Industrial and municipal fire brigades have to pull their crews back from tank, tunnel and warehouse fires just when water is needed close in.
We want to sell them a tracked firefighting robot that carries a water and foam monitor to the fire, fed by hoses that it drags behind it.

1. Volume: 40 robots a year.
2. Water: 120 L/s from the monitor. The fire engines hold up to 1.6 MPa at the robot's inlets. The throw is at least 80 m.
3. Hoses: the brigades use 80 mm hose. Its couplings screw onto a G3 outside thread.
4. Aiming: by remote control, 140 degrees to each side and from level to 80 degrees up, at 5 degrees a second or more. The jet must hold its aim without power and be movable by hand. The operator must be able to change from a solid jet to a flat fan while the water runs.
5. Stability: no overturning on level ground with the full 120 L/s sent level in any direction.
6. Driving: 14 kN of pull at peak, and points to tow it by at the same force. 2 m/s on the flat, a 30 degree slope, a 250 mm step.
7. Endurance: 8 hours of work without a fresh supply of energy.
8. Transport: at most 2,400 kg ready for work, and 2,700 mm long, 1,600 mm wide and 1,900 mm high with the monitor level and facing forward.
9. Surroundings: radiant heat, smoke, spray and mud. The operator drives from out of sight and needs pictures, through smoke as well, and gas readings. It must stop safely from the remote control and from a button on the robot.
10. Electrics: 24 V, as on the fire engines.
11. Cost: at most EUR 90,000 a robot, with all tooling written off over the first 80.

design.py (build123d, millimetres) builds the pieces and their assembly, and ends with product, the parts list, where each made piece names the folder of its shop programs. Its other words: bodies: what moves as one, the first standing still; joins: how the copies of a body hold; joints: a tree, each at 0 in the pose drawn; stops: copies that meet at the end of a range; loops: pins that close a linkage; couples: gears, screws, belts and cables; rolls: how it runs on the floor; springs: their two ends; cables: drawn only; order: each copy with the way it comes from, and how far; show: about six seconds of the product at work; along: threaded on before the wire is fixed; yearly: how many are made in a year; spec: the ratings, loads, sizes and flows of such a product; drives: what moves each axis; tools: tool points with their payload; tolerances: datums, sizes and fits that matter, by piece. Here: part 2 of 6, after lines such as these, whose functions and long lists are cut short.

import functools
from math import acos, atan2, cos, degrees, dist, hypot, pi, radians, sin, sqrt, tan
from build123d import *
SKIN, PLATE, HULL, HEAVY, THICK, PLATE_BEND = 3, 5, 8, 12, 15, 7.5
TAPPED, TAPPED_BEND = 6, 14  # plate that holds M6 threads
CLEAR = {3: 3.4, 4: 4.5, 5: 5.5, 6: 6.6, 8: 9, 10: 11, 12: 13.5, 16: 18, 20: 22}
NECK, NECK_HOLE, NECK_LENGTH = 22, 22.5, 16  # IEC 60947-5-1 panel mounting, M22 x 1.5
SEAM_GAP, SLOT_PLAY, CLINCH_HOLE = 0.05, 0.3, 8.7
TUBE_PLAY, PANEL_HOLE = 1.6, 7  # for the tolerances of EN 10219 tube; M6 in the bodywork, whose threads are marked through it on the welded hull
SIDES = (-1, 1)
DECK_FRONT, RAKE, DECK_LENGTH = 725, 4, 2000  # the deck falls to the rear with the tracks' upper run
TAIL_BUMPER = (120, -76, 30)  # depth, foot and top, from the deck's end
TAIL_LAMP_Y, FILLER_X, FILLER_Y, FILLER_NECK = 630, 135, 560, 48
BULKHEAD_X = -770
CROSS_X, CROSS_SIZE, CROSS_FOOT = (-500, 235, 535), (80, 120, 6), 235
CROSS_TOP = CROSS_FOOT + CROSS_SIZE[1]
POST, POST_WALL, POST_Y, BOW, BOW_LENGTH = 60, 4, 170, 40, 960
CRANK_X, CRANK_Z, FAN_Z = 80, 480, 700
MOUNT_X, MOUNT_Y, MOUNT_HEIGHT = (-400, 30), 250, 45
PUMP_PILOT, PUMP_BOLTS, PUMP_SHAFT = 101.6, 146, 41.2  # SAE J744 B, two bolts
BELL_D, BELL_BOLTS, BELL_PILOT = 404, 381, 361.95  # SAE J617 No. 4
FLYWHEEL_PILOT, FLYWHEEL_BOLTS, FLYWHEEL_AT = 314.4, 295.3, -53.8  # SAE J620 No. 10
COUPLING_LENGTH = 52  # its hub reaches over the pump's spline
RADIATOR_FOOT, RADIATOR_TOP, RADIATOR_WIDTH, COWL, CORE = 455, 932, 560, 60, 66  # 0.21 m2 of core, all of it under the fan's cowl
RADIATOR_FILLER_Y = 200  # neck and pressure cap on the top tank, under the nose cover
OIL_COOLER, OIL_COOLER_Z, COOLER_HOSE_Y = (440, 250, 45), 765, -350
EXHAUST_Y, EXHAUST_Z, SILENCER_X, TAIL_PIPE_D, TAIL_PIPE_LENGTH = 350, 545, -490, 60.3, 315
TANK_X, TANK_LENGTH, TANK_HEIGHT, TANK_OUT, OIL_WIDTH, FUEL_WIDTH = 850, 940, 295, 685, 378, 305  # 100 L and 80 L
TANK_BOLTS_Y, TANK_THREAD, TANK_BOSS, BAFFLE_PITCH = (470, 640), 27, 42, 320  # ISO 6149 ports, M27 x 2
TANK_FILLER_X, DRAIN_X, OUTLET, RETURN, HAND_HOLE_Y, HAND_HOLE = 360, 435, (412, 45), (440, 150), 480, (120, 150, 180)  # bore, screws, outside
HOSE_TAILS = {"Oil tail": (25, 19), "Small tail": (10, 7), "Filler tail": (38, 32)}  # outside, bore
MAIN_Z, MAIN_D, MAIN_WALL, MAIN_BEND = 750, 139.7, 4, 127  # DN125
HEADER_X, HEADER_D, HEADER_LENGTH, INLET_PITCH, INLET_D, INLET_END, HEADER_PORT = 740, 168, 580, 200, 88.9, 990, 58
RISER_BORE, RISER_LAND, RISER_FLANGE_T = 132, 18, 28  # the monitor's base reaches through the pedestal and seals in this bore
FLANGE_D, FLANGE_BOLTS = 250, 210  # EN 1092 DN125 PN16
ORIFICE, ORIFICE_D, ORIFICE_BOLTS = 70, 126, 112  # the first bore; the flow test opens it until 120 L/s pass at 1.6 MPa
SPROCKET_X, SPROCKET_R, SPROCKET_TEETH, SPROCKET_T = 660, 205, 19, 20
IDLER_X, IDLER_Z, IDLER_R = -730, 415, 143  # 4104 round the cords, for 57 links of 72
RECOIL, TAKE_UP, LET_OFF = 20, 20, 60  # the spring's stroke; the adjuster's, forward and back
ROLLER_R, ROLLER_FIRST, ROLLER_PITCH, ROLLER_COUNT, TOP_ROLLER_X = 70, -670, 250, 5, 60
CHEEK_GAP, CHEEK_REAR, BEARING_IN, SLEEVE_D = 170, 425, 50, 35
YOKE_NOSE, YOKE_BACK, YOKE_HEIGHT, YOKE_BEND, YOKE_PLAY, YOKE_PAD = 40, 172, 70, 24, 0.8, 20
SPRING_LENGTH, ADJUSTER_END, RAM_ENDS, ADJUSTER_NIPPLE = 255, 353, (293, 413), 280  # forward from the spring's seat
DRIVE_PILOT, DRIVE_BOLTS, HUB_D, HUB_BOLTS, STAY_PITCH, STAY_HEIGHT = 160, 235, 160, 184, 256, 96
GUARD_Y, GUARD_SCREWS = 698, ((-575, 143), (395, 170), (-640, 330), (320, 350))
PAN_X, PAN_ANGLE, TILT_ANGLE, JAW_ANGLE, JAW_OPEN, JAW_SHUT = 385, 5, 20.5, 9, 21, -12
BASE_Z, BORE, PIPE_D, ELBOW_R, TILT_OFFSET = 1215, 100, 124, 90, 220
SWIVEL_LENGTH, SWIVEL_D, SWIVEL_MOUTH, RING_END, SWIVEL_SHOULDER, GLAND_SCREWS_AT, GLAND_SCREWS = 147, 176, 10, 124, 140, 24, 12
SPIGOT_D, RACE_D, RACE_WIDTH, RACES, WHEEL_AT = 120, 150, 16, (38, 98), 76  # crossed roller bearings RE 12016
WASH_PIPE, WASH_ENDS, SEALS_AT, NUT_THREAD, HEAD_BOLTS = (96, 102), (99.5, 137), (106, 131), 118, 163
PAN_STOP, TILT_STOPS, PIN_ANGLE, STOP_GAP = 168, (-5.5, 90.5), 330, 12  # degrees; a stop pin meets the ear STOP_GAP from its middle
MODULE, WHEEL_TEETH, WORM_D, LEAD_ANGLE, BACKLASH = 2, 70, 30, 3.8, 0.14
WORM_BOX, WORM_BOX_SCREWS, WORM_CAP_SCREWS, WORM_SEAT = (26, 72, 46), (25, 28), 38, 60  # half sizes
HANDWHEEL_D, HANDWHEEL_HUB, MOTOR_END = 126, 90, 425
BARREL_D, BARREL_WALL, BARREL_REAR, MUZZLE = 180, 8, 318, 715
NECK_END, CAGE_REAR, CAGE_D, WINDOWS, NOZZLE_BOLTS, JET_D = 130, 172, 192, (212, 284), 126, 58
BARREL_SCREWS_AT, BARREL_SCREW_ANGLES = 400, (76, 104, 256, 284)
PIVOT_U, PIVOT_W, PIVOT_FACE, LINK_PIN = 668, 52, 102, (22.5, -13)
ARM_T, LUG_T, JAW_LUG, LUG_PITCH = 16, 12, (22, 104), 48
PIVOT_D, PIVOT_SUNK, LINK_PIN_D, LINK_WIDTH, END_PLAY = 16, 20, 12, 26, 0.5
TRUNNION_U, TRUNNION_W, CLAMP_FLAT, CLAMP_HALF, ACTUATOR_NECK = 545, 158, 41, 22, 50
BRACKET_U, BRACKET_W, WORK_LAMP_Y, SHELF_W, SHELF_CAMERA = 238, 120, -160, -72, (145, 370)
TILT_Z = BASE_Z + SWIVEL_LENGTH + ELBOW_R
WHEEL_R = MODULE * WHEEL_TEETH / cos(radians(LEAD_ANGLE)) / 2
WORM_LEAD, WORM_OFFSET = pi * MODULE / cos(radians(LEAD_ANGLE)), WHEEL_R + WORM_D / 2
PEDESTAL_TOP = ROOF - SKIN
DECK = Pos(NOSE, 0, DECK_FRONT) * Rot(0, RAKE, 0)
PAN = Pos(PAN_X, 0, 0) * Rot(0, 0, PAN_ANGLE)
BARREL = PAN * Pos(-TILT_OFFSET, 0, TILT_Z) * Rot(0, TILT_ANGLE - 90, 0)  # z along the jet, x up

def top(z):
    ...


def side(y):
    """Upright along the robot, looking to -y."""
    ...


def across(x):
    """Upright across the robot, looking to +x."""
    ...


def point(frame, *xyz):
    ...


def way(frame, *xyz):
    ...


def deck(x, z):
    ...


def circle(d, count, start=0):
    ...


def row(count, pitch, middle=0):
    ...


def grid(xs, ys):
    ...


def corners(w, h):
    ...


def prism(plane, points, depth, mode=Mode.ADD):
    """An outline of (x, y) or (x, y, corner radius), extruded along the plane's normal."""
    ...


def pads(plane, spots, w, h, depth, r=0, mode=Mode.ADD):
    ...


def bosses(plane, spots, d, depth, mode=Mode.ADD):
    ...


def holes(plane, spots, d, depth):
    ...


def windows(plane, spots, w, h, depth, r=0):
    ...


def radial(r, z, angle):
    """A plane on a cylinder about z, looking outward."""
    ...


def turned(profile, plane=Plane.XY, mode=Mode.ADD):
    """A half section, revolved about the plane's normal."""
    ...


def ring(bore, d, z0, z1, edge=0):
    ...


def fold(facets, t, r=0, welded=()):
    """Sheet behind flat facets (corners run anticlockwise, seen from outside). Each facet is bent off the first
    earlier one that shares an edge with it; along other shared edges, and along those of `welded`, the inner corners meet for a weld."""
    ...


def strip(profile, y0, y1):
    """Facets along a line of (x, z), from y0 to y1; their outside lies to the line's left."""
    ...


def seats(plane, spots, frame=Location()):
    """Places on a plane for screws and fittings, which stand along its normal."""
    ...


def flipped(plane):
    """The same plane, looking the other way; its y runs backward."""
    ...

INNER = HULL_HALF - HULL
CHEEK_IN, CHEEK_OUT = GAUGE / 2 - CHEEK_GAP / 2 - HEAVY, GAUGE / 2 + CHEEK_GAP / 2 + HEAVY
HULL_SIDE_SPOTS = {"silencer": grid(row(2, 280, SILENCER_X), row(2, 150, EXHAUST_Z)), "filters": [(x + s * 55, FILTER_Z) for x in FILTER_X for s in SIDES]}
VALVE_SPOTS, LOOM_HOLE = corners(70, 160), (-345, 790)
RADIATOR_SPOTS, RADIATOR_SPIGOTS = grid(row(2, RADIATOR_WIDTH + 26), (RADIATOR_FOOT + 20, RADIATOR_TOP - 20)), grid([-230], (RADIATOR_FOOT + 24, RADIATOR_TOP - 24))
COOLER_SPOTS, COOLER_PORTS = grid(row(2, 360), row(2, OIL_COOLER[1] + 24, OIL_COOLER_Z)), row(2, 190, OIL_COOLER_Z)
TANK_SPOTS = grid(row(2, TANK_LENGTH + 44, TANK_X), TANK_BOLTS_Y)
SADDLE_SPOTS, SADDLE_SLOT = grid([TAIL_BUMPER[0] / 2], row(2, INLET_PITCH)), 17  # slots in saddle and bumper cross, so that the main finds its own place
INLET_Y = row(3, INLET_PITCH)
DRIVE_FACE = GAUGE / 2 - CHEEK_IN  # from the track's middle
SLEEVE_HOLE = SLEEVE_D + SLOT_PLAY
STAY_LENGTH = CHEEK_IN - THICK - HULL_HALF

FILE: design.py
def make_track_beam_top():
    with BuildPart() as p:
        pads(top(-HULL), [((CHEEK_REAR + ROLLER_FIRST) / 2 - 5, 0)], CHEEK_REAR - ROLLER_FIRST - 10, CHEEK_GAP, HULL, 4)
    return p.part


def make_drive_plate():
    front = CHEEK_REAR - 130 - SPROCKET_X
    with BuildPart() as p:
        prism(side(THICK / 2), [(front, -95, 10), (-60, -145, 60), (145, -145, 140), (145, 120, 115), (front, 120, 10)], THICK)
        bosses(side(THICK / 2), [(0, 0)], DRIVE_BOLTS + 50, THICK)
        holes(side(-THICK / 2), [(0, 0)], DRIVE_PILOT + 0.5, THICK)
        holes(side(-THICK / 2), circle(DRIVE_BOLTS, 8, 22.5), 12, THICK)
    return p.part


def make_drive_stay():
    """Ties the drive plate back to the hull's side."""
    with BuildPart() as p:
        pads(across(-THICK / 2), [(0, 0)], STAY_LENGTH, STAY_HEIGHT, THICK, 3)
    return p.part


def make_travel_motor():
    """z points outward from the mounting face."""
    with BuildPart() as p:
        turned([(0, -48), (DRIVE_PILOT / 2 - 8, -48, 4), (DRIVE_PILOT / 2 - 8, -THICK), (DRIVE_PILOT / 2, -THICK, 1), (DRIVE_PILOT / 2, 0), (DRIVE_BOLTS / 2 + 15, 0, 1),
                (DRIVE_BOLTS / 2 + 15, 16, 1), (98, 16), (98, 64, 2), (45, 64), (45, 150, 2), (0, 150)])
        holes(top(16), circle(DRIVE_BOLTS, 8, 22.5), CLEAR[12], 16)
    return p.part


def make_travel_hub():
    seat = DRIVE_FACE - SPROCKET_T / 2
    with BuildPart() as p:
        turned([(45.1, 64.2), (102, 64.2, 2), (102, seat, 1), (HUB_D / 2, seat), (HUB_D / 2, 196, 4), (0, 196), (0, 150.2), (45.1, 150.2)])
        holes(top(seat), circle(HUB_BOLTS, 9), 12, 21)
    return p.part


def make_travel_hub_cap():
    with BuildPart() as p:
        turned([(0, 196), (72, 196), (72, 210, 2), (0, 210)])
        holes(top(210), [(0, 0), *circle(76, 2, 90)], 20, 1.5)  # oil plugs
        for spot in [(0, 0), *circle(76, 2, 90)]:
            hexagon(top(208.5).shift_origin((*spot, 208.5)), 8, -5, Mode.SUBTRACT)
        holes(top(210), circle(122, 8, 22.5), 11, 3)  # sunk screws
    return p.part


def make_sprocket():
    root, tip, step = SPROCKET_R, SPROCKET_R + 24, 360 / SPROCKET_TEETH
    at = lambda r, a: (r * cos(radians(a)), r * sin(radians(a)))
    with BuildPart() as p:
        with BuildSketch(top(-SPROCKET_T / 2)) as teeth:
            with BuildLine():
                for a in (k * step for k in range(SPROCKET_TEETH)):
                    Line(at(root, a - 4.4), at(tip - 3, a - 2))
                    ThreePointArc(at(tip - 3, a - 2), at(tip, a), at(tip - 3, a + 2))
                    Line(at(tip - 3, a + 2), at(root, a + 4.4))
                    ThreePointArc(at(root, a + 4.4), at(root, a + step / 2), at(root, a + step - 4.4))
            make_face()
            fillet([v for v in teeth.vertices() if hypot(v.X, v.Y) < root + 1], 2)
        extrude(amount=SPROCKET_T)
        holes(top(SPROCKET_T / 2), [(0, 0)], HUB_D + 0.5, SPROCKET_T)
        holes(top(SPROCKET_T / 2), circle(HUB_BOLTS, 9), CLEAR[12], SPROCKET_T)
        holes(top(SPROCKET_T / 2), circle(296, 9, 20), 56, SPROCKET_T)
    return p.part


WHEEL_HALF, AXLE_HALF, AXLE_THREAD, WHEEL_SEAT, WHEEL_BEARING = 75, 83, 33, 61.985, 17  # an M7 seat for a bearing 6305 at each end
WHEEL_BORE = [(WHEEL_SEAT / 2, WHEEL_HALF, 1), (WHEEL_SEAT / 2, BEARING_IN), (27, BEARING_IN), (27, -BEARING_IN), (WHEEL_SEAT / 2, -BEARING_IN), (WHEEL_SEAT / 2, -WHEEL_HALF, 1)]
ROLLER_PROFILE = [(ROLLER_R, -WHEEL_HALF, 3), (ROLLER_R, -40), (42, -40), (42, 40), (ROLLER_R, 40), (ROLLER_R, WHEEL_HALF, 3), *WHEEL_BORE]
IDLER_HUB_PROFILE = [(40, -WHEEL_HALF, 2), (40, -42), (65, -42, 1), (65, 42, 1), (40, 42), (40, WHEEL_HALF, 2), *WHEEL_BORE]
AXLE_PROFILE = [(0, -AXLE_HALF), (12.5, -AXLE_HALF, 1), (12.5, -BEARING_IN), (16, -BEARING_IN), (16, BEARING_IN), (12.5, BEARING_IN), (12.5, AXLE_HALF, 1), (0, AXLE_HALF)]
# An axle goes in between the cheeks with 4 to spare. A sleeve then passes through each cheek and over its end, and bears the load in shear.
# The shims under the sleeves' flanges, which take up the welded cheeks' spacing, are left out
CHEEK_FACE, SLEEVE_FLANGE, CAP_STEP, CAP_T = CHEEK_GAP / 2 + HEAVY, 6, 1.5, 8
SLEEVE = [(CLEAR[12] / 2, AXLE_HALF + 1), (12.53, AXLE_HALF + 1), (12.53, BEARING_IN + WHEEL_BEARING, 0.5), (SLEEVE_D / 2, BEARING_IN + WHEEL_BEARING, 1), (SLEEVE_D / 2, CHEEK_FACE)]
SEAL_SLEEVE_PROFILE = [*SLEEVE, (24, CHEEK_FACE), (24, CHEEK_FACE + SLEEVE_FLANGE, 1), (CLEAR[12] / 2, CHEEK_FACE + SLEEVE_FLANGE)]
SLIDE_CAP_PROFILE = [*SLEEVE, (30, CHEEK_FACE), (30, CHEEK_FACE + CAP_STEP), (50, CHEEK_FACE + CAP_STEP), (50, CHEEK_FACE + CAP_T, 1), (CLEAR[12] / 2, CHEEK_FACE + CAP_T)]
SPRING_GUIDE_D, SPRING_GUIDE_WALL, GUIDE_LENGTH, TIE_D, TIE_END = 57, 16, 200, 24, -75
SPRING_D, SPRING_WIRE, SPRING_COILS, SPRING_FREE = 104, 20, 8, 292  # 12.3 kN when caged
STANDOFF_PROFILE = [(0, 0), (14, 0, 1), (14, GUARD_Y - SKIN - CHEEK_OUT, 1), (0, GUARD_Y - SKIN - CHEEK_OUT)]
IDLER_BOLTS = circle(104, 6)


def make_roller():
    with BuildPart() as p:
        turned(ROLLER_PROFILE)
    return p.part


def make_idler_hub():
    with BuildPart() as p:
        turned(IDLER_HUB_PROFILE)
        holes(top(42), IDLER_BOLTS, 10, 26)
        holes(flipped(top(-42)), IDLER_BOLTS, 10, 26)
    return p.part


def make_idler_rim():
    with BuildPart() as p:
        turned(ring(80.4, 2 * IDLER_R, 0, THICK))
        holes(top(THICK), IDLER_BOLTS, CLEAR[10], THICK)
        holes(top(THICK), circle(196, 6, 30), 52, THICK)
    return p.part


def make_axle():
    with BuildPart() as p:
        turned(AXLE_PROFILE)
        holes(top(AXLE_HALF), [(0, 0)], 12, AXLE_THREAD)
        holes(flipped(top(-AXLE_HALF)), [(0, 0)], 12, AXLE_THREAD)
    return p.part


def make_seal_sleeve():
    with BuildPart() as p:
        turned(SEAL_SLEEVE_PROFILE)
    return p.part


def make_idler_yoke():
    half, h = CHEEK_GAP / 2 + HEAVY, YOKE_HEIGHT / 2
    line = [(-YOKE_NOSE, half), (YOKE_BACK, half), (YOKE_BACK, -half), (-YOKE_NOSE, -half)]
    with BuildPart() as p:
        fold([[(*a, -h), (*a, h), (*b, h), (*b, -h)] for a, b in zip(line, line[1:])], HEAVY, YOKE_BEND)
        holes(side(-half), [(0, 0)], SLEEVE_HOLE, 2 * half)
    return p.part


def make_yoke_pad():
    with BuildPart() as p:
        pads(across(YOKE_BACK), [(0, 0)], 120, YOKE_HEIGHT - 6, YOKE_PAD, 5)
        holes(across(YOKE_BACK + YOKE_PAD), [(0, 0)], 20, YOKE_PAD)
    return p.part


def make_track_adjuster():
    """z runs forward from the spring's seat. Its tie rod cages the spring."""
    floor, neck, body = RAM_ENDS[0] - LET_OFF, RAM_ENDS[0] + 12 + TAKE_UP, GUIDE_LENGTH + RECOIL
    with BuildPart() as p:
        turned([(0, TIE_END), (TIE_D / 2, TIE_END, 2), (TIE_D / 2, body), (28, body, 1), (28, SPRING_LENGTH), (SPRING_D / 2, SPRING_LENGTH), (SPRING_D / 2, SPRING_LENGTH + 12, 2),
                (28, SPRING_LENGTH + 12), (28, ADJUSTER_END, 2), (16.05, ADJUSTER_END), (16.05, neck), (18.05, neck), (18.05, floor), (0, floor)])
        hexagon(radial(26, ADJUSTER_NIPPLE, 90), 17, 12)  # filling and relief valve
        bosses(radial(38, ADJUSTER_NIPPLE, 90), [(0, 0)], 6.5, 10)
    return p.part


def make_adjuster_ram():
    rear, front = RAM_ENDS
    with BuildPart() as p:
        turned([(0, rear), (18, rear), (18, rear + 12), (16, rear + 12), (16, front, 1), (10, front), (10, front + 18, 1.5), (0, front + 18)])
    return p.part


def make_slide_cap():
    with BuildPart() as p:
        turned(SLIDE_CAP_PROFILE)
    return p.part


def make_spring_seat():
    with BuildPart() as p:
        pads(across(0), [(0, (CROSS_FOOT + IDLER_Z + 55) / 2)], CHEEK_GAP, IDLER_Z + 55 - CROSS_FOOT, THICK, 4)
        holes(across(THICK), [(0, IDLER_Z)], TIE_D + 2, THICK)
    return p.part


def make_spring_guide():
    with BuildPart() as p:
        turned(ring(SPRING_GUIDE_D - 2 * SPRING_GUIDE_WALL, SPRING_GUIDE_D, 0, GUIDE_LENGTH))
    return p.part


def make_recoil_spring():
    with BuildPart() as p:
        turned(ring(SPRING_D - 2 * SPRING_WIRE, SPRING_D, 0, SPRING_LENGTH))
    return p.part


def make_guard_standoff():
    with BuildPart() as p:
        turned(STANDOFF_PROFILE)
        holes(top(STANDOFF_PROFILE[2][1]), [(0, 0)], 8, STANDOFF_PROFILE[2][1])
    return p.part


def track_guard(hand):
    """Its nose stays 12 inside the track when the idler has recoiled. It comes off before the track is let off."""
    y, front, rear = hand * GUARD_Y, (-795, 509), (500, 418)
    face = [rear, (472, 330), (466, 250), (500, 110), (490, 68), (-632, 68), (-740, 190), (-788, 285), (-836, 380), (-836, 450), front]
    lip = [(front[0], y, front[1]), (front[0], y - hand * 17, front[1]), (rear[0], y - hand * 17, rear[1]), (rear[0], y, rear[1])]
    fold([[(x, y, z) for x, z in face][::hand], lip[::hand]], SKIN)
    holes(side(y if hand < 0 else y - SKIN), GUARD_SCREWS, CLEAR[8], SKIN)


def make_left_track_guard():
    with BuildPart() as p:
        track_guard(-1)
    return p.part


def make_right_track_guard():
    with BuildPart() as p:
        track_guard(1)
    return p.part


# ======================================================================== Engine and hydraulics
ENGINE = Pos(CRANK_X, 0, CRANK_Z)
ENGINE_FOOT = CROSS_TOP + HEAVY + MOUNT_HEIGHT
BELL_SPOTS, COUPLING_SPOTS, PUMP_SPOTS = circle(BELL_BOLTS, 12, 15), circle(FLYWHEEL_BOLTS, 8), circle(PUMP_BOLTS, 2)
TANKS = {"Oil": (TANK_OUT - OIL_WIDTH, TANK_OUT), "Fuel": (-TANK_OUT, FUEL_WIDTH - TANK_OUT)}
TANK = DECK * Pos(TANK_X, 0, TAPPED)
RETURN_TAILS, LID_SPOTS, LID_PORTS, GASKET_T = {"Oil": "Oil tail", "Fuel": "Small tail"}, circle(HAND_HOLE[1], 6, 30), circle(60, 2), 2
TURBO, INTAKE, ADAPTER_D, ADAPTER_SPIGOT, ADAPTER_BORE = (180, 270), (-432, 186, 410), BELL_D + 12, BELL_PILOT - 0.05, PUMP_PILOT + 0.03
SHIELD_T, SHIELD_SPOTS = 1.5, grid((-400, 230), (50, 230))


def make_engine():
    """The origin lies on the crankshaft, in the face of the flywheel housing."""
    foot, fan, front = ENGINE_FOOT - CRANK_Z, FAN_Z - CRANK_Z, BULKHEAD_X - CRANK_X
    with BuildPart() as p:
        prism(across(-620), [(-135, -70), (135, -70), (135, 60, 30), (95, 130, 30), (95, 270), (-95, 270), (-95, 130, 30), (-135, 60, 30)], 525)  # block
        pads(top(-70), [(-320, 0)], 400, 230, -120, 30)  # sump
        pads(top(270), [(-360, 0)], 510, 210, 90, 15)  # head
        pads(top(360), [(-360, -10)], 480, 140, 65, 35)  # rocker cover
        bosses(top(425), [(-520, -10)], 50, 20)  # oil filler
        turned([(0, -100), (170, -100), (BELL_D / 2, -60), (BELL_D / 2, 0, 1), (0, 0)], across(0))  # flywheel housing
        bosses(across(-560), [(130, 305), (-130, 315)], 64, 400)  # manifolds
        bosses(across(-400), [TURBO], 130, 150)  # turbocharger
        bosses(across(-462), [TURBO], 64, 62)
        bosses(top(TURBO[1]), [INTAKE[:2]], 50, INTAKE[2] - TURBO[1])
        bosses(across(-650), [(170, 105)], 130, 170)  # alternator
        bosses(across(-310), [(-170, 30)], 95, 215)  # starter, on the cold side
        pads(across(-590), [(-160, 130)], 100, 130, 230, 20)  # injection pump
        pads(across(-585), [(-230, 150)], 44, 56, 80, 6)  # governor's actuator
        bosses(side(-90), [(-230, 170)], 90, 130)  # oil filter
        bosses(across(-620), [(0, 0), (0, fan)], 130, -50)  # pulleys
        prism(across(-665), [(-72, -80, 60), (125, -70, 60), (250, 110, 30), (-62, fan + 110, 60)], 14)  # belt guard
        bosses(across(-670), [(0, fan)], 60, front + 680)
        bosses(across(front - 23), [(0, fan)], 140, 40)  # the fan turns in the bulkhead's opening
        for k in range(7):
            blade = Plane(Pos(front - 3, 0, fan) * Rot(360 * k / 7, 0, 0) * Rot(0, 0, 65))
            pads(blade.offset(55), [(0, 0)], 80, 4, 150)
        for x in MOUNT_X:
            pads(top(foot), [(x - CRANK_X, s * (MOUNT_Y - 30)) for s in SIDES] if x > 0 else [(x - CRANK_X, 0)], 70, 130 if x > 0 else 2 * MOUNT_Y + 70, HEAVY, 12)
        turned([(0, FLYWHEEL_AT), (FLYWHEEL_PILOT / 2, FLYWHEEL_AT), (FLYWHEEL_PILOT / 2, FLYWHEEL_AT + 6), (170, FLYWHEEL_AT + 6), (170, -58), (BELL_PILOT / 2, -58),
                (BELL_PILOT / 2, -1), (BELL_PILOT / 2 + 1, 0), (0, 0)], across(0), Mode.SUBTRACT)
        holes(top(foot + HEAVY), [(x - CRANK_X, y) for x, y in grid(MOUNT_X, row(2, 2 * MOUNT_Y))], CLEAR[12], HEAVY)
        holes(across(0), BELL_SPOTS, 10, 24)
        holes(across(FLYWHEEL_AT), COUPLING_SPOTS, 10, 18)
    return p.part


def make_engine_mount():
    with BuildPart() as p:
        turned([(0, -HEAVY), (6, -HEAVY, 1), (6, 0), (35, 0), (35, 4), (31, 14), (31, MOUNT_HEIGHT - 14), (35, MOUNT_HEIGHT - 4), (35, MOUNT_HEIGHT), (0, MOUNT_HEIGHT)])
        holes(top(MOUNT_HEIGHT), [(0, 0)], 12, 22)
    return p.part


def make_pump_coupling():
    with BuildPart() as p:
        turned([(11.15, 0), (FLYWHEEL_PILOT / 2 - 0.05, 0, 1), (FLYWHEEL_PILOT / 2 - 0.05, 10, 1), (40, 10), (36, COUPLING_LENGTH, 1), (11.15, COUPLING_LENGTH, 1)])
        holes(top(10), COUPLING_SPOTS, CLEAR[10], 10)
    return p.part


def make_pump_adapter(blank=False):
    """Its spigot enters the flywheel housing, and its bore takes the pump's pilot."""
    with BuildPart() as p:
        bosses(top(HEAVY), [(0, 0)], ADAPTER_D, -HEAVY)
        bosses(top(0), [(0, 0)], ADAPTER_D if blank else ADAPTER_SPIGOT, HEAVY - THICK)
        holes(top(HEAVY), [(0, 0)], ADAPTER_BORE - 4 * blank, THICK)
        holes(top(HEAVY), BELL_SPOTS, CLEAR[10], THICK)
        holes(top(HEAVY), PUMP_SPOTS, 12, THICK)
    return p.part


def make_pump():
    with BuildPart() as p:
        turned([(0, -PUMP_SHAFT), (11.1, -PUMP_SHAFT, 1), (11.1, -9), (PUMP_PILOT / 2, -9, 1), (PUMP_PILOT / 2, 0), (0, 0)], across(0))
        pads(across(0), [(0, 0)], 176, 122, 18, 61)
        pads(across(18), [(0, 0)], 112, 120, 30, 30)
        for x in (48, 208):
            pads(across(x), [(0, 0)], 124, 170, 150, 25)  # one section for each track
            pads(top(85), [(x + 75, 0)], 70, 90, 35, 6)
            bosses(side(85), [(x + 75, 103)], 30, 170)  # proportional solenoids
            bosses(side(78), grid([x + 30], row(2, 64)), 32, 156)  # ports A and B
        bosses(across(198), [(0, 0)], 110, 215)  # charge pump
        holes(across(18), PUMP_SPOTS, CLEAR[12], 18)
    return p.part


def make_radiator():
    """The origin lies in the bulkhead's face; the cowl spreads the fan's draught over the whole core."""
    w, middle, h = RADIATOR_WIDTH, [(0, (RADIATOR_TOP + RADIATOR_FOOT) / 2)], RADIATOR_TOP - RADIATOR_FOOT
    filler = [(-COWL - CORE / 2, RADIATOR_FILLER_Y)]
    with BuildPart() as p:
        pads(across(0), middle, w + 50, h, -4)
        pads(across(0), middle, w, h, -COWL - CORE, 4)
        windows(across(0), middle, w - 4, h - 4, COWL, 2)
        windows(across(6 - COWL - CORE), [(y, middle[0][1]) for y in row(27, 20) if abs(y) != COOLER_SPOTS[-1][0]], 10, h - 96, 6)
        bosses(across(-COWL), RADIATOR_SPIGOTS, 36, COWL + 30)
        bosses(top(RADIATOR_TOP), filler, 44, 20)  # filler neck
        bosses(top(RADIATOR_TOP + 20), filler, 60, 12)  # pressure cap
        holes(across(0), RADIATOR_SPOTS, CLEAR[6], 4)
        bosses(across(-COWL - CORE), COOLER_SPOTS, 6, 12, Mode.SUBTRACT)
    return p.part


def make_oil_cooler():
    w, h, depth = OIL_COOLER
    with BuildPart() as p:
        pads(across(0), [(0, OIL_COOLER_Z)], w, h, -depth, 4)
        pads(across(0), COOLER_SPOTS, 30, 26, -4, 4)
        windows(across(5 - depth), grid(row(19, 20), [OIL_COOLER_Z]), 10, h - 20, 5)
        bosses(side(-w / 2), grid([-depth / 2], COOLER_PORTS), 30, 25)
        holes(across(0), COOLER_SPOTS, CLEAR[6], 4)
    return p.part


def make_silencer():
    wall, spots = INNER - EXHAUST_Y, [(x - SILENCER_X, z - EXHAUST_Z) for x, z in HULL_SIDE_SPOTS["silencer"]]
    with BuildPart() as p:
        turned([(0, -210), (27, -210), (27, -190), (55, -180), (55, 180), (27, 190), (27, 215), (0, 215)], across(0))
        pads(side(wall), [(x, 0) for x in row(2, 280)], 30, 180, 4, 4)
        pads(side(wall), [(x, 0) for x in row(2, 280)], 30, 60, 20)
        holes(side(wall - 4), spots, CLEAR[8], 4)
    return p.part


def make_tail_pipe():
    with BuildPart() as p:
        turned(ring(TAIL_PIPE_D - 2 * SKIN, TAIL_PIPE_D, 0, TAIL_PIPE_LENGTH))
    return p.part


def make_air_cleaner():
    with BuildPart() as p:
        turned([(0, -140), (78, -140, 10), (78, -90), (73, -90), (73, 135, 8), (30, 135), (30, 150), (0, 150)], Plane((-82, 0, 0), x_dir=(1, 0, 0), z_dir=(0, 1, 0)))
        pads(across(0), [(0, 0)], 2 * POST_Y + 30, 90, -4, 6)
        pads(across(0), [(0, 0)], 140, 60, -20)
        bosses(top(0), [(-82, -40)], 60, 92)
        holes(across(0), corners(2 * POST_Y, 60), CLEAR[8], 4)
    return p.part


def make_oil_filter():
    with BuildPart() as p:
        pads(side(0), [(0, 0)], 136, 44, 8, 4)
        pads(top(-22), [(0, -52)], 80, 96, 44, 10)
        turned([(0, -165), (44, -165, 10), (44, -22), (0, -22)], Plane((0, -54, 0)))
        holes(side(-8), [(s * 55, 0) for s in SIDES], CLEAR[8], 8)
    return p.part


def make_valve_block():
    with BuildPart() as p:
        pads(top(0), [(0, 0)], 100, 190, 10, 4)
        pads(top(10), [(0, 0)], 100, 130, 60, 2)
        bosses(top(70), grid([0], row(2, 64)), 40, 62)  # brake release and speed range solenoids
        holes(top(10), VALVE_SPOTS, CLEAR[6], 10)
    return p.part


def tank_ports(name):
    """Where each fitting is welded on: the outlet and the return in the rear wall, the drain in the floor's low end, filler and hand hole on top."""
    s, rear = (1 if name == "Oil" else -1), across(TANK_LENGTH / 2)
    outlet, back = seats(rear, [(s * y, z) for y, z in (OUTLET, RETURN)])
    return {"outlet": outlet, "drain": Pos(DRAIN_X, s * FILLER_Y, 0) * Rot(180, 0, 0), "return": back,
            "filler": Pos(TANK_FILLER_X, s * FILLER_Y, TANK_HEIGHT), "hand hole": Pos(0, s * HAND_HOLE_Y, TANK_HEIGHT)}


def tank_tub(name, sides=slice(3)):
    y0, y1 = TANKS[name]
    half, h = TANK_LENGTH / 2 - SKIN, TANK_HEIGHT - SKIN
    wall = [(half, 0), (half, h - 2), (half - 2, h), (2 - half, h), (-half, h - 2), (-half, 0)]
    facets = [[(-half, y0, 0), (-half, y1, 0), (half, y1, 0), (half, y0, 0)], [(x, y0, z) for x, z in wall], [(x, y1, z) for x, z in wall[::-1]]]
    fold(facets[sides], SKIN, welded=facets)
    holes(Plane(tank_ports(name)["drain"]), [(0, 0)], TANK_THREAD + 1, SKIN)


def tank_top(name):
    y0, y1 = TANKS[name]
    half, ports = TANK_LENGTH / 2, tank_ports(name)
    fold(strip([(-half - 40, SKIN), (-half, SKIN), (-half, TANK_HEIGHT), (half, TANK_HEIGHT), (half, SKIN), (half + 40, SKIN)], y0, y1), SKIN)
    holes(top(SKIN), [(x - TANK_X, y if y0 > 0 else -y) for x, y in TANK_SPOTS], CLEAR[8], SKIN)
    for port, d in (("outlet", TANK_THREAD + 1), ("return", HOSE_TAILS[RETURN_TAILS[name]][1]), ("filler", HOSE_TAILS["Filler tail"][1]), ("hand hole", HAND_HOLE[0])):
        holes(Plane(ports[port]), [(0, 0)], d, SKIN)


def make_oil_tank_tub():
    with BuildPart() as p:
        tank_tub("Oil")
    return p.part


def make_oil_tank_top():
    with BuildPart() as p:
        tank_top("Oil")
    return p.part


def make_fuel_tank_tub():
    with BuildPart() as p:
        tank_tub("Fuel", slice(2))
    return p.part


def make_fuel_tank_side():
    """The fuel tank is too narrow for the brake to raise both its walls."""
    with BuildPart() as p:
        tank_tub("Fuel", slice(2, 3))
    return p.part


def make_fuel_tank_top():
    with BuildPart() as p:
        tank_top("Fuel")
    return p.part


def make_tank_baffle():
    half, h = FUEL_WIDTH / 2 - SKIN, TANK_HEIGHT - 50
    with BuildPart() as p:
        prism(across(-SKIN / 2), [(30 - half, 0), (half - 30, 0), (half, 30), (half, h), (-half, h), (-half, 30)], SKIN)
    return p.part


def make_tank_boss():
    with BuildPart() as p:
        turned(ring(TANK_THREAD, TANK_BOSS, 0, HEAVY))
    return p.part


def make_hand_hole_ring(t=HULL, screw=6):
    with BuildPart() as p:
        turned(ring(HAND_HOLE[0], HAND_HOLE[2], 0, t))
        holes(top(t), LID_SPOTS, screw, t)
    return p.part


def make_tank_lid():
    with BuildPart() as p:
        bosses(top(0), [(0, 0)], HAND_HOLE[2], HEAVY)
        holes(top(HEAVY), LID_SPOTS, CLEAR[6], HEAVY)
        holes(top(HEAVY), LID_PORTS, TANK_THREAD, HEAVY)
    return p.part


def tank_fitting(*profile, bore=0):
    """Screws into a port, against a sealing ring under its hexagon."""
    turned([(bore / 2, -HEAVY), (TANK_THREAD / 2, -HEAVY, 1), (TANK_THREAD / 2, 0), (15, 0), (15, 8), *profile, (bore / 2, profile[-1][1] if profile else 8)])
    hexagon(top(0), 32, 8)
    if bore:
        holes(top(8), [(0, 0)], bore, 8)


def make_drain_plug():
    with BuildPart() as p:
        tank_fitting()
    return p.part


def make_level_sender():
    with BuildPart() as p:
        tank_fitting((12, 8), (12, SENDER_HEIGHT, 2))
        bosses(top(-HEAVY), [(0, 0)], 22, -TANK_HEIGHT + 10)  # the float runs in this tube
    return p.part


def make_tank_breather():
    with BuildPart() as p:
        tank_fitting((15, 14), (23, 14), (23, 42, 4))
    return p.part


def make_tank_cock(tail):
    d, bore = HOSE_TAILS[tail]
    with BuildPart() as p:
        tank_fitting((18, 8), (18, COCK_LENGTH - 26, 2), *bead(d, COCK_LENGTH), bore=bore)
        bosses(side(-16), [(0, 28)], 12, 12)
        pads(side(-28), [(0, 48)], 16, 56, 3, 4)  # handle
    return p.part


def make_heat_shield():
    """Stands off the oil tank's wall and floor, over the turbocharger, the downpipe and the silencer."""
    gap, (x0, x1) = STANDOFF_PROFILE[2][1] + SHIELD_T, (SHIELD_SPOTS[0][0] - 50, SHIELD_SPOTS[-1][0] + 50)
    y, h, edge = TANKS["Oil"][0] - gap, TANK_HEIGHT - 30, INNER - 8
    with BuildPart() as p:
        fold([[(x0, y, -gap), (x1, y, -gap), (x1, y, h), (x0, y, h)], [(x1, y, -gap), (x0, y, -gap), (x0, edge, -gap), (x1, edge, -gap)]], SHIELD_T, 2)
        holes(side(y), SHIELD_SPOTS, CLEAR[8], SHIELD_T)
    return p.part


TAIL_LENGTH, FILLER_LENGTH, COCK_LENGTH, SENDER_HEIGHT = 36, 48, 74, 30


def bead(d, end):
    """A hose's seat of 26 with its bead, as SAE J1231."""
    return [(d / 2, end - 26), (d / 2, end - 7), (d / 2 + 1, end - 7), (d / 2 + 1, end - 4), (d / 2 - 0.4, end)]


def tail_profile(name):
    d, bore = HOSE_TAILS[name]
    return [(bore / 2, 0), (d / 2 + 4.5, 0), (d / 2 + 4.5, TAIL_LENGTH - 26, 1), *bead(d, TAIL_LENGTH), (bore / 2, TAIL_LENGTH)]


def make_oil_tail():
    with BuildPart() as p:
        turned(tail_profile("Oil tail"))
    return p.part


def make_small_tail():
    with BuildPart() as p:
        turned(tail_profile("Small tail"))
    return p.part


def make_filler_tail():
    with BuildPart() as p:
        turned(tail_profile("Filler tail"))
    return p.part


def make_filler_cap():
    """Lies flat in the roof, above its tank. It seals; the tank breathes through its roll-over valve."""
    d, bore = HOSE_TAILS["Filler tail"]
    with BuildPart() as p:
        turned([(bore / 2, -FILLER_LENGTH), *[(r, -z) for r, z in bead(d, FILLER_LENGTH)[::-1]], (d / 2, -NECK_LENGTH), (FILLER_NECK / 2, -NECK_LENGTH, 1), (FILLER_NECK / 2, 0),
                (36, 0), (34, 2), (24, 2), (24, 1), (23, 1), (23, 2), (0, 2), (0, -8), (bore / 2, -8)])
        windows(top(2), [(0, 0)], 24, 4, 4, 2)  # for the key
    return p.part


# ======================================================================== Water main
RISER_TOP = PEDESTAL_TOP - THICK
MAIN_IN, INLET_IN = 35, 64  # how near the header's axis the branches end
MAIN_PLAY, INLET_PLAY, SADDLE_FOOT = TUBE_PLAY, 1, TAIL_BUMPER[2] + PLATE  # each pipe lies on the bottom of its hole, and the weld closes the play above it
MAIN_HOLE, INLET_HOLE, MAIN_RISE, INLET_RISE = MAIN_D + MAIN_PLAY, INLET_D + INLET_PLAY, MAIN_PLAY / 2 - SEAM_GAP, INLET_PLAY / 2 - SEAM_GAP
RISER_LENGTH, MAIN_LENGTH = RISER_TOP - RISER_LAND - MAIN_Z - MAIN_BEND, HEADER_X - MAIN_IN - PAN_X - MAIN_BEND
SADDLE_X, THREAD_G3 = 922, 87.88  # ISO 228 G3
RISER_FLANGE_PROFILE = [(70.1, -RISER_FLANGE_T, 1), (FLANGE_D / 2, -RISER_FLANGE_T, 1), (FLANGE_D / 2, 0, 1), (RISER_BORE / 2 + 1, 0), (RISER_BORE / 2, -3), (RISER_BORE / 2, -RISER_LAND), (70.1, -RISER_LAND)]
INLET_LENGTH = INLET_END - HEADER_X - INLET_IN
INLET_PROFILE = [(39, 0), (INLET_D / 2, 0), (INLET_D / 2, INLET_LENGTH - 34), (THREAD_G3 / 2, INLET_LENGTH - 33), (THREAD_G3 / 2, INLET_LENGTH, 1.6), (39, INLET_LENGTH)]


def elbow(d, bore, r):
    """A quarter bend whose ends look along +x and +y, r from the origin."""
    with BuildSketch(across(r)) as s:
        Circle(d / 2)
        if bore:
            Circle(bore / 2, mode=Mode.SUBTRACT)
    revolve(s.sketch, Axis((r, r, 0), (0, 0, -1)), 90)


def make_riser_flange():
    with BuildPart() as p:
        turned(RISER_FLANGE_PROFILE)
        holes(top(0), circle(FLANGE_BOLTS, 8, 22.5), 16, RISER_FLANGE_T)
    return p.part


def make_riser():
    with BuildPart() as p:
        turned(ring(MAIN_D - 2 * MAIN_WALL, MAIN_D, 0, RISER_LENGTH))
    return p.part

def make_main_elbow():
    with BuildPart() as p:
        elbow(MAIN_D, MAIN_D - 2 * MAIN_WALL, MAIN_BEND)
    return p.part


def make_main_pipe():
    with BuildPart() as p:
        turned(ring(MAIN_D - 2 * MAIN_WALL, MAIN_D, 0, MAIN_LENGTH))
    return p.part


def make_header():
    with BuildPart() as p:
        turned(ring(HEADER_D - 2 * PLATE, HEADER_D, -HEADER_LENGTH / 2, HEADER_LENGTH / 2), across(0))
        holes(top(HEADER_D / 2), grid(INLET_Y, [INLET_RISE]), INLET_HOLE, HEADER_D / 2)
        holes(top(0), [(0, MAIN_RISE)], MAIN_HOLE, HEADER_D / 2)
    return p.part


def make_header_cap():
    with BuildPart() as p:
        bosses(top(0), [(0, 0)], HEADER_D, HEAVY)
        holes(top(HEAVY), [(0, HEADER_PORT)], 20, HEAVY)  # low for the mist valve, which drains the header; high for the sender
    return p.part


def make_inlet_pipe():
    with BuildPart() as p:
        turned(INLET_PROFILE)
    return p.part


def make_inlet_saddle():
    heel, toe = deck(DECK_LENGTH, SADDLE_FOOT), deck(DECK_LENGTH + 90, SADDLE_FOOT)
    corner = (SADDLE_X, heel[1] - (SADDLE_X - heel[0]) * tan(radians(RAKE)))
    with BuildPart() as p:
        fold(strip([toe, corner, (SADDLE_X, MAIN_Z + 80)], -280, 280), PLATE)
        holes(across(SADDLE_X + PLATE), grid(INLET_Y, [MAIN_Z + INLET_RISE]), INLET_HOLE, PLATE)
        windows(Plane(DECK * Pos(DECK_LENGTH, 0, SADDLE_FOOT + PLATE)), SADDLE_SPOTS, SADDLE_SLOT, CLEAR[10], PLATE, CLEAR[10] / 2)
    return p.part


def make_saddle_shim():
    """Goes in last, when the main has been drawn up to the pedestal; its thickness is chosen to suit."""
    with BuildPart() as p:
        pads(top(0), [(SADDLE_SPOTS[0][0], 0)], 50, INLET_PITCH + 80, PLATE, 5)
        holes(top(PLATE), SADDLE_SPOTS, CLEAR[10], PLATE)
    return p.part


def make_hose_coupling():
    with BuildPart() as p:
        turned([(THREAD_G3 / 2, -24, 1), (56, -24, 2), (56, 10), (62, 24), (62, 96), (52, 110), (52, 128), (66, 132), (66, 166, 3), (38, 166), (38, 0), (THREAD_G3 / 2, 0)])
        pads(top(166), circle(108, 2), 14, 36, 16, 3)  # claws
    return p.part


def make_mist_valve():
    with BuildPart() as p:
        turned([(5, -HEAVY), (10, -HEAVY, 1), (10, 0), (19, 0), (19, 70, 2), (9, 70), (9, 90), (5, 90)])
        bosses(across(10), [(0, 38)], 36, 50)
    return p.part


def make_pressure_sender():
    with BuildPart() as p:
        turned([(0, -HEAVY), (10, -HEAVY, 1), (10, 0), (15, 0), (15, 12), (12, 12), (12, 60, 2), (0, 60)])
    return p.part


# ======================================================================== Monitor
# Both swivels are built alike along z. A nut clamps two crossed roller bearings and the keyed worm wheel on the spigot. The ring slides over them and is never welded;
# the head is welded to the pipe and screwed to the ring. Both seals run on a floating stainless wash pipe, and what passes them leaves by a weep hole.
PAN_SWIVEL = PAN * Pos(0, 0, BASE_Z)
TILT_FACE = Plane((-TILT_OFFSET, ELBOW_R, TILT_Z), x_dir=(0, 0, -1), z_dir=(0, 1, 0))
SWIVELS = [PAN_SWIVEL * Rot(0, 0, 180), PAN * TILT_FACE.location * Rot(0, 0, -4)]  # the tilt motor clears the return bend
WORM_AXIS = Plane((-WORM_OFFSET, 0, WHEEL_AT), x_dir=(1, 0, 0), z_dir=(0, -1, 0)).location
WORMS = [swivel * WORM_AXIS for swivel in SWIVELS]  # z points to the motor
NUT_AT, SPIGOT_END, WHEEL_WIDTH, KEY, KEYWAY_TO = RACES[1] + RACE_WIDTH, RING_END - 2, 22, (6, 32), 62.8
GLAND_ANGLES = [360 * (k + 0.5) / GLAND_SCREWS for k in range(GLAND_SCREWS)]
HEAD_SPOTS = circle(HEAD_BOLTS, 12, -30)[:9]  # none under the bend
BRACKET_SPOTS = HEAD_SPOTS[2:4]  # on the pan swivel these two also hold the driver bracket
PIN_SPOTS = [circle(HEAD_BOLTS, 1, PIN_ANGLE + a)[0] for a in (0, TILT_STOPS[1] - TILT_STOPS[0] + 2 * STOP_GAP)]
STOP_PIN, PIN_SUNK, NIPPLE_ANGLE, NIPPLES_AT, WEEP_D = (8, 30), 23, 15, (60, 119), 4
EAR_ANGLES = PIN_ANGLE + 180 - PAN_ANGLE, PIN_ANGLE + STOP_GAP + TILT_ANGLE - TILT_STOPS[0]
BOX_SPOTS, CAP_SPOTS = corners(*(2 * v for v in WORM_BOX_SCREWS)), grid([0], row(2, 2 * WORM_CAP_SCREWS))
BASE_T, BASE_PILOT, BASE_SEAL_AT, BASE_GROOVE = BASE_Z - PEDESTAL_TOP, RISER_BORE - 0.2, -24, (62.7, 4.7)  # radius and width, for an O-ring 125 x 4
BASE_FOOT, ORIFICE_SPOTS = -31, circle(ORIFICE_BOLTS, 4, 45)
BASE_FLANGE_PROFILE = [(BORE / 2, BASE_FOOT), (BASE_PILOT / 2, BASE_FOOT, 1), *[(r, BASE_SEAL_AT + s * BASE_GROOVE[1] / 2) for r, s in ((BASE_PILOT / 2, -1), (BASE_GROOVE[0], -1), (BASE_GROOVE[0], 1), (BASE_PILOT / 2, 1))],
                       (BASE_PILOT / 2, 0), (FLANGE_D / 2, 0, 1), (FLANGE_D / 2, BASE_T, 2), (BORE / 2, BASE_T)]
SPIGOT_ROOT, SPIGOT_SEAT, RACE_SEAT, WORM_JOURNAL, BARREL_SEAT = 128, SPIGOT_D - 0.02, RACE_D + 0.03, 17.01, BARREL_D - 2 * BARREL_WALL + 2  # h5 and H7: the bearings slide on
WASH_SEAT, WASH_GROOVE, RELIEF = WASH_PIPE[1] / 2 + 0.1, (53.5, 3.5), (57.9, NUT_AT - 3, NUT_AT + 0.5)  # radii; the grooves take O-rings 102 x 3
wash_groove = lambda z: [(r, z + s * WASH_GROOVE[1] / 2) for r, s in ((WASH_SEAT, 1), (WASH_GROOVE[0], 1), (WASH_GROOVE[0], -1), (WASH_SEAT, -1))]
SPIGOT_PROFILE = [(BORE / 2, 0), (SPIGOT_ROOT / 2, 0), (SPIGOT_ROOT / 2, RACES[0]), (SPIGOT_SEAT / 2, RACES[0]), (SPIGOT_SEAT / 2, RELIEF[1]), RELIEF[:2], RELIEF[::2], (NUT_THREAD / 2, RELIEF[2]),
                  (NUT_THREAD / 2, SPIGOT_END, 1), (WASH_SEAT, SPIGOT_END, 1), *wash_groove(SEALS_AT[0]), (WASH_SEAT, WASH_ENDS[0]), (BORE / 2, WASH_ENDS[0])]
SPIGOT_NUT_PROFILE, NUT_HOLES = ring(NUT_THREAD, 132, NUT_AT, SPIGOT_END, 0.5), circle(125.5, 4)
SWIVEL_RING_PROFILE = ring(RACE_SEAT, SWIVEL_D, SWIVEL_MOUTH, RING_END, 1)
SWIVEL_HEAD_PROFILE = [(69, NUT_AT), (RACE_D / 2 - 0.05, NUT_AT, 0.5), (RACE_D / 2 - 0.05, RING_END), (SWIVEL_D / 2, RING_END, 1), (SWIVEL_D / 2, SWIVEL_SHOULDER, 1), (PIPE_D / 2, SWIVEL_SHOULDER, 2),
                       (PIPE_D / 2, SWIVEL_LENGTH), (BORE / 2, SWIVEL_LENGTH), (BORE / 2, WASH_ENDS[1] + 0.5), (WASH_SEAT, WASH_ENDS[1] + 0.5), *wash_groove(SEALS_AT[1]), (WASH_SEAT, RING_END, 1), (69, RING_END)]
WASH_PIPE_PROFILE = ring(*WASH_PIPE, *WASH_ENDS, 1)
GLAND_PROFILE = [(64.2, SWIVEL_MOUTH, 0.5), (RACE_D / 2 - 0.06, SWIVEL_MOUTH, 0.5), (RACE_D / 2 - 0.06, RACES[0], 1), (70, RACES[0]), (70, RACES[0] - 1), (64.2, RACES[0] - 1)]
THROAT_WIDTH, THROAT_R = 14, WORM_D / 2 + 1.25 * MODULE
throat_rise = lambda z: THROAT_R - sqrt(THROAT_R ** 2 - min(abs(z), THROAT_WIDTH / 2) ** 2)  # how much further out the teeth stand, z from the wheel's middle
WHEEL_RIM, THROAT_AT = WHEEL_R + MODULE + throat_rise(WHEEL_WIDTH / 2), WHEEL_R + MODULE + THROAT_R
WHEEL_PROFILE = [(60.06, RACES[0] + RACE_WIDTH, 0.5), (66, RACES[0] + RACE_WIDTH, 0.5), (66, WHEEL_AT - WHEEL_WIDTH / 2), (WHEEL_RIM, WHEEL_AT - WHEEL_WIDTH / 2),
                 (WHEEL_RIM, WHEEL_AT + WHEEL_WIDTH / 2), (66, WHEEL_AT + WHEEL_WIDTH / 2), (66, RACES[1], 0.5), (60.06, RACES[1], 0.5)]
WORM_WINDOW, FLAT_AT, NOTCH_D = 36, 5, 22
WORM_HALF, WORM_TIP, WORM_ROOT, STUB = 24, WORM_D / 2 + MODULE, WORM_D / 2 - 1.25 * MODULE, 22
WORM_CHAMFER = 5  # to below the root, so that the thread ends in no feather edge
WORM_PROFILE = [(0, -HANDWHEEL_HUB - STUB), (5.98, -HANDWHEEL_HUB - STUB, 0.5), (5.98, -HANDWHEEL_HUB), (WORM_JOURNAL / 2, -HANDWHEEL_HUB, 0.5), (WORM_JOURNAL / 2, -WORM_SEAT),
                (11, -WORM_SEAT), (11, -WORM_HALF), (WORM_TIP, -WORM_HALF, WORM_CHAMFER), (WORM_TIP, WORM_HALF, WORM_CHAMFER), (11, WORM_HALF), (11, WORM_SEAT),
                (WORM_JOURNAL / 2, WORM_SEAT), (WORM_JOURNAL / 2, 77, 0.5), (5.98, 77), (5.98, 100, 0.5), (0, 100)]
WORM_FLATS = -HANDWHEEL_HUB - STUB / 2 - 3, 92
HANDWHEEL_PROFILE = [(6, 0, 0.5), (15, 0, 1), (15, 17), (HANDWHEEL_D / 2 - 8, 22), (HANDWHEEL_D / 2, 24), (HANDWHEEL_D / 2, 42, 2), (50, 42), (42, 31), (14, 26), (6, 26, 0.5)]
HANDWHEEL_NOTCHES, SET_SCREW_AT = circle(HANDWHEEL_D + 10, 10), 9
NECK_PROFILE = [(BORE / 2, ELBOW_R), (PIPE_D / 2, ELBOW_R), (PIPE_D / 2, ELBOW_R + 7), (75, ELBOW_R + 15), (75, NECK_END, 1), (55.5, NECK_END), (55.5, NECK_END - 3), (BORE / 2, NECK_END - 3)]
NOZZLE_PROFILE = [(BORE / 2, NECK_END), (74, NECK_END, 1), (74, CAGE_REAR, 1), (50, CAGE_REAR), (50, CAGE_REAR + 12), (36, 245), (36, 272, 2), (JET_D / 2, 272), (JET_D / 2, 240)]
CAGE_R, CAGE_BORE, CAGE_END = 88, 74, BARREL_SCREWS_AT + 12
CAGE_PROFILE = [(50.05, CAGE_REAR, 0.5), (CAGE_R, CAGE_REAR, 3), (CAGE_R, WINDOWS[1] + 6), (CAGE_D / 2, WINDOWS[1] + 14), (CAGE_D / 2, BARREL_REAR - 6), (BARREL_D / 2, BARREL_REAR),
                (BARREL_SEAT / 2 - 0.15, BARREL_REAR), (BARREL_SEAT / 2 - 0.15, CAGE_END, 1), (CAGE_BORE, CAGE_END), (CAGE_BORE, CAGE_REAR + 10), (50.05, CAGE_REAR + 10)]
BARREL_PROFILE = [(BARREL_SEAT / 2, BARREL_REAR, 1), (BARREL_D / 2, BARREL_REAR), (BARREL_D / 2, MUZZLE), (BARREL_D / 2 - BARREL_WALL, MUZZLE),
                  (BARREL_D / 2 - BARREL_WALL, CAGE_END + 4), (BARREL_SEAT / 2, CAGE_END + 2)]
WINDOW_WIDTH, WINDOW_DEPTH, WINDOW_R, CAGE_TURN, PIVOT_BLOCK = 96, 33, 9, 45, (2 * PIVOT_W + 40, 36, 56)
CLAMP_PROFILE = ring(ACTUATOR_NECK + 0.1, 2 * CLAMP_FLAT + 2, -CLAMP_HALF, CLAMP_HALF, 1)
SPACER_PROFILE = [(CLEAR[6] / 2, 0), (8, 0, 0.5), (8, BRACKET_W - CAGE_R, 0.5), (CLEAR[6] / 2, BRACKET_W - CAGE_R)]
BRACKET_SCREWS_U, BLOCK_SCREWS_U = row(2, 84, BRACKET_U), row(2, 30, PIVOT_U)
DOWEL_D, DOWEL_LENGTH, DOWELS_W = 10, 26, row(2, 60)  # ISO 2338 m6, set with retaining compound; they keep the jaws' load from turning the pivot blocks
UPPER_JAW = BARREL * Pos(PIVOT_W, 0, PIVOT_U) * Rot(0, JAW_ANGLE, 0) * Plane((0, 0, 0), x_dir=(0, 0, 1), z_dir=(1, 0, 0)).location  # x to the tip, z outward
LOWER_JAW = BARREL * Rot(0, 0, 180) * BARREL.inverse() * UPPER_JAW
ARM_IN, ARM_OUT, BLADE_FLAT = PIVOT_FACE + 1, PIVOT_FACE + 1 + ARM_T, 80
# Shank, length and head.
PINS = {"Pivot pin": (PIVOT_D - 0.02, ARM_OUT + END_PLAY - PIVOT_FACE + PIVOT_SUNK - 1, 20), "Link pin": (LINK_PIN_D + 0.03, ARM_T + HULL + 2 * END_PLAY, 18)}
PIN_SCREW_FACE, PIN_SCREW_SPOTS = flipped(top(-PIVOT_BLOCK[2] / 2)), grid(row(2, 2 * PIVOT_W), [PIVOT_SUNK / 2 - PIVOT_FACE])  # set screws, from the rear
LINK_ENDS = point(UPPER_JAW, LINK_PIN[0], 0, LINK_PIN[1]), point(LOWER_JAW, -LINK_PIN[0], 0, LINK_PIN[1])
LINK_LENGTH = (LINK_ENDS[1] - LINK_ENDS[0]).length
TRUNNION, LUG_PIN, ACROSS = point(BARREL, TRUNNION_W, 0, TRUNNION_U), point(UPPER_JAW, JAW_LUG[0], 0, JAW_LUG[1]), way(BARREL, 0, 1, 0)
ACTUATOR = Plane(TRUNNION, x_dir=ACROSS.cross(LUG_PIN - TRUNNION), z_dir=LUG_PIN - TRUNNION).location
ROD_OUT, ROD_EYE = (LUG_PIN - TRUNNION).length, LUG_PITCH - LUG_T - 1
ROD_BACK, ROD_ON = (round((point(UPPER_JAW * Rot(0, JAW_ANGLE - end, 0), JAW_LUG[0], 0, JAW_LUG[1]) - TRUNNION).length - ROD_OUT) for end in (JAW_OPEN, JAW_SHUT))


def make_base_flange():
    with BuildPart() as p:
        turned(BASE_FLANGE_PROFILE)
        holes(top(BASE_T), circle(FLANGE_BOLTS, 8, 22.5), CLEAR[16], BASE_T)
        holes(flipped(top(BASE_FOOT)), ORIFICE_SPOTS, 6, 14)
    return p.part


def make_orifice_plate():
    """The water presses it against the base's foot."""
    with BuildPart() as p:
        bosses(top(0), [(0, 0)], ORIFICE_D, -PLATE)
        holes(top(0), [(0, 0)], ORIFICE, PLATE)
        holes(top(0), ORIFICE_SPOTS, CLEAR[6], PLATE)
    return p.part


def make_swivel_spigot():
    with BuildPart() as p:
        turned(SPIGOT_PROFILE)
        windows(across(SPIGOT_D / 2 + 1), [(0, WHEEL_AT)], *KEY, 4.5, KEY[0] / 2)  # DIN 6885 A 6 x 6
    return p.part


def make_spigot_nut():
    with BuildPart() as p:
        turned(SPIGOT_NUT_PROFILE)
        holes(top(SPIGOT_END), NUT_HOLES, 3, SPIGOT_END - NUT_AT)  # for a pin spanner
    return p.part


def make_wash_pipe():
    with BuildPart() as p:
        turned(WASH_PIPE_PROFILE)
    return p.part


def make_stop_ear():
    half = HEAD_BOLTS / 2 * sin(radians(STOP_GAP)) - STOP_PIN[0] / 2
    with BuildPart() as p:
        prism(top(0), [(50, -30), (61, -30), (74, -half, 4), (87, -half, 2), (87, half, 2), (74, half, 4), (61, 30), (50, 30)], HULL)
        holes(top(HULL), [(0, 0)], SPIGOT_ROOT, HULL)
    return p.part


def make_swivel_ring():
    with BuildPart() as p:
        turned(SWIVEL_RING_PROFILE)
        windows(across(WORM_WINDOW / 2 - WORM_OFFSET), [(0, WHEEL_AT)], SWIVEL_D, WORM_WINDOW, 30)  # where the worm reaches in
        for angle in GLAND_ANGLES:
            holes(radial(SWIVEL_D / 2, GLAND_SCREWS_AT, angle), [(0, 0)], 6.2, 15)
        holes(across(-65), [(y, WHEEL_AT + z) for y, z in BOX_SPOTS], 6, 25)
        holes(radial(SWIVEL_D / 2, 0, NIPPLE_ANGLE), grid(NIPPLES_AT, [0]), 6, 15)
        holes(radial(SWIVEL_D / 2, NIPPLES_AT[1], -NIPPLE_ANGLE), [(0, 0)], WEEP_D, 15)
        holes(top(RING_END), HEAD_SPOTS, 6, 18)
        bosses(top(SWIVEL_MOUTH), PIN_SPOTS, STOP_PIN[0], PIN_SUNK, Mode.SUBTRACT)
    return p.part


def make_swivel_head():
    with BuildPart() as p:
        turned(SWIVEL_HEAD_PROFILE)
        holes(top(SWIVEL_SHOULDER), HEAD_SPOTS, CLEAR[6], SWIVEL_SHOULDER - RING_END)
        for s in SIDES:
            holes(radial(RACE_D / 2, NIPPLES_AT[1], s * NIPPLE_ANGLE), [(0, 0)], WEEP_D, 8)
    return p.part


def make_grease_nipple():
    with BuildPart() as p:
        turned([(0, -5.5), (3, -5.5, 0.6), (3, 0), (2.4, 0), (2.4, 6), (3.25, 7.5), (3.25, 10, 1), (0, 10)])
        hexagon(top(0), 7, 3)
    return p.part


def make_stop_pin():
    with BuildPart() as p:
        turned([(0, 0), (STOP_PIN[0] / 2, 0, 0.8), (STOP_PIN[0] / 2, STOP_PIN[1], 0.8), (0, STOP_PIN[1])])
    return p.part


def make_swivel_gland():
    with BuildPart() as p:
        turned(GLAND_PROFILE)
        for angle in GLAND_ANGLES:
            holes(radial(RACE_D / 2, GLAND_SCREWS_AT, angle), [(0, 0)], 6, 12)
    return p.part
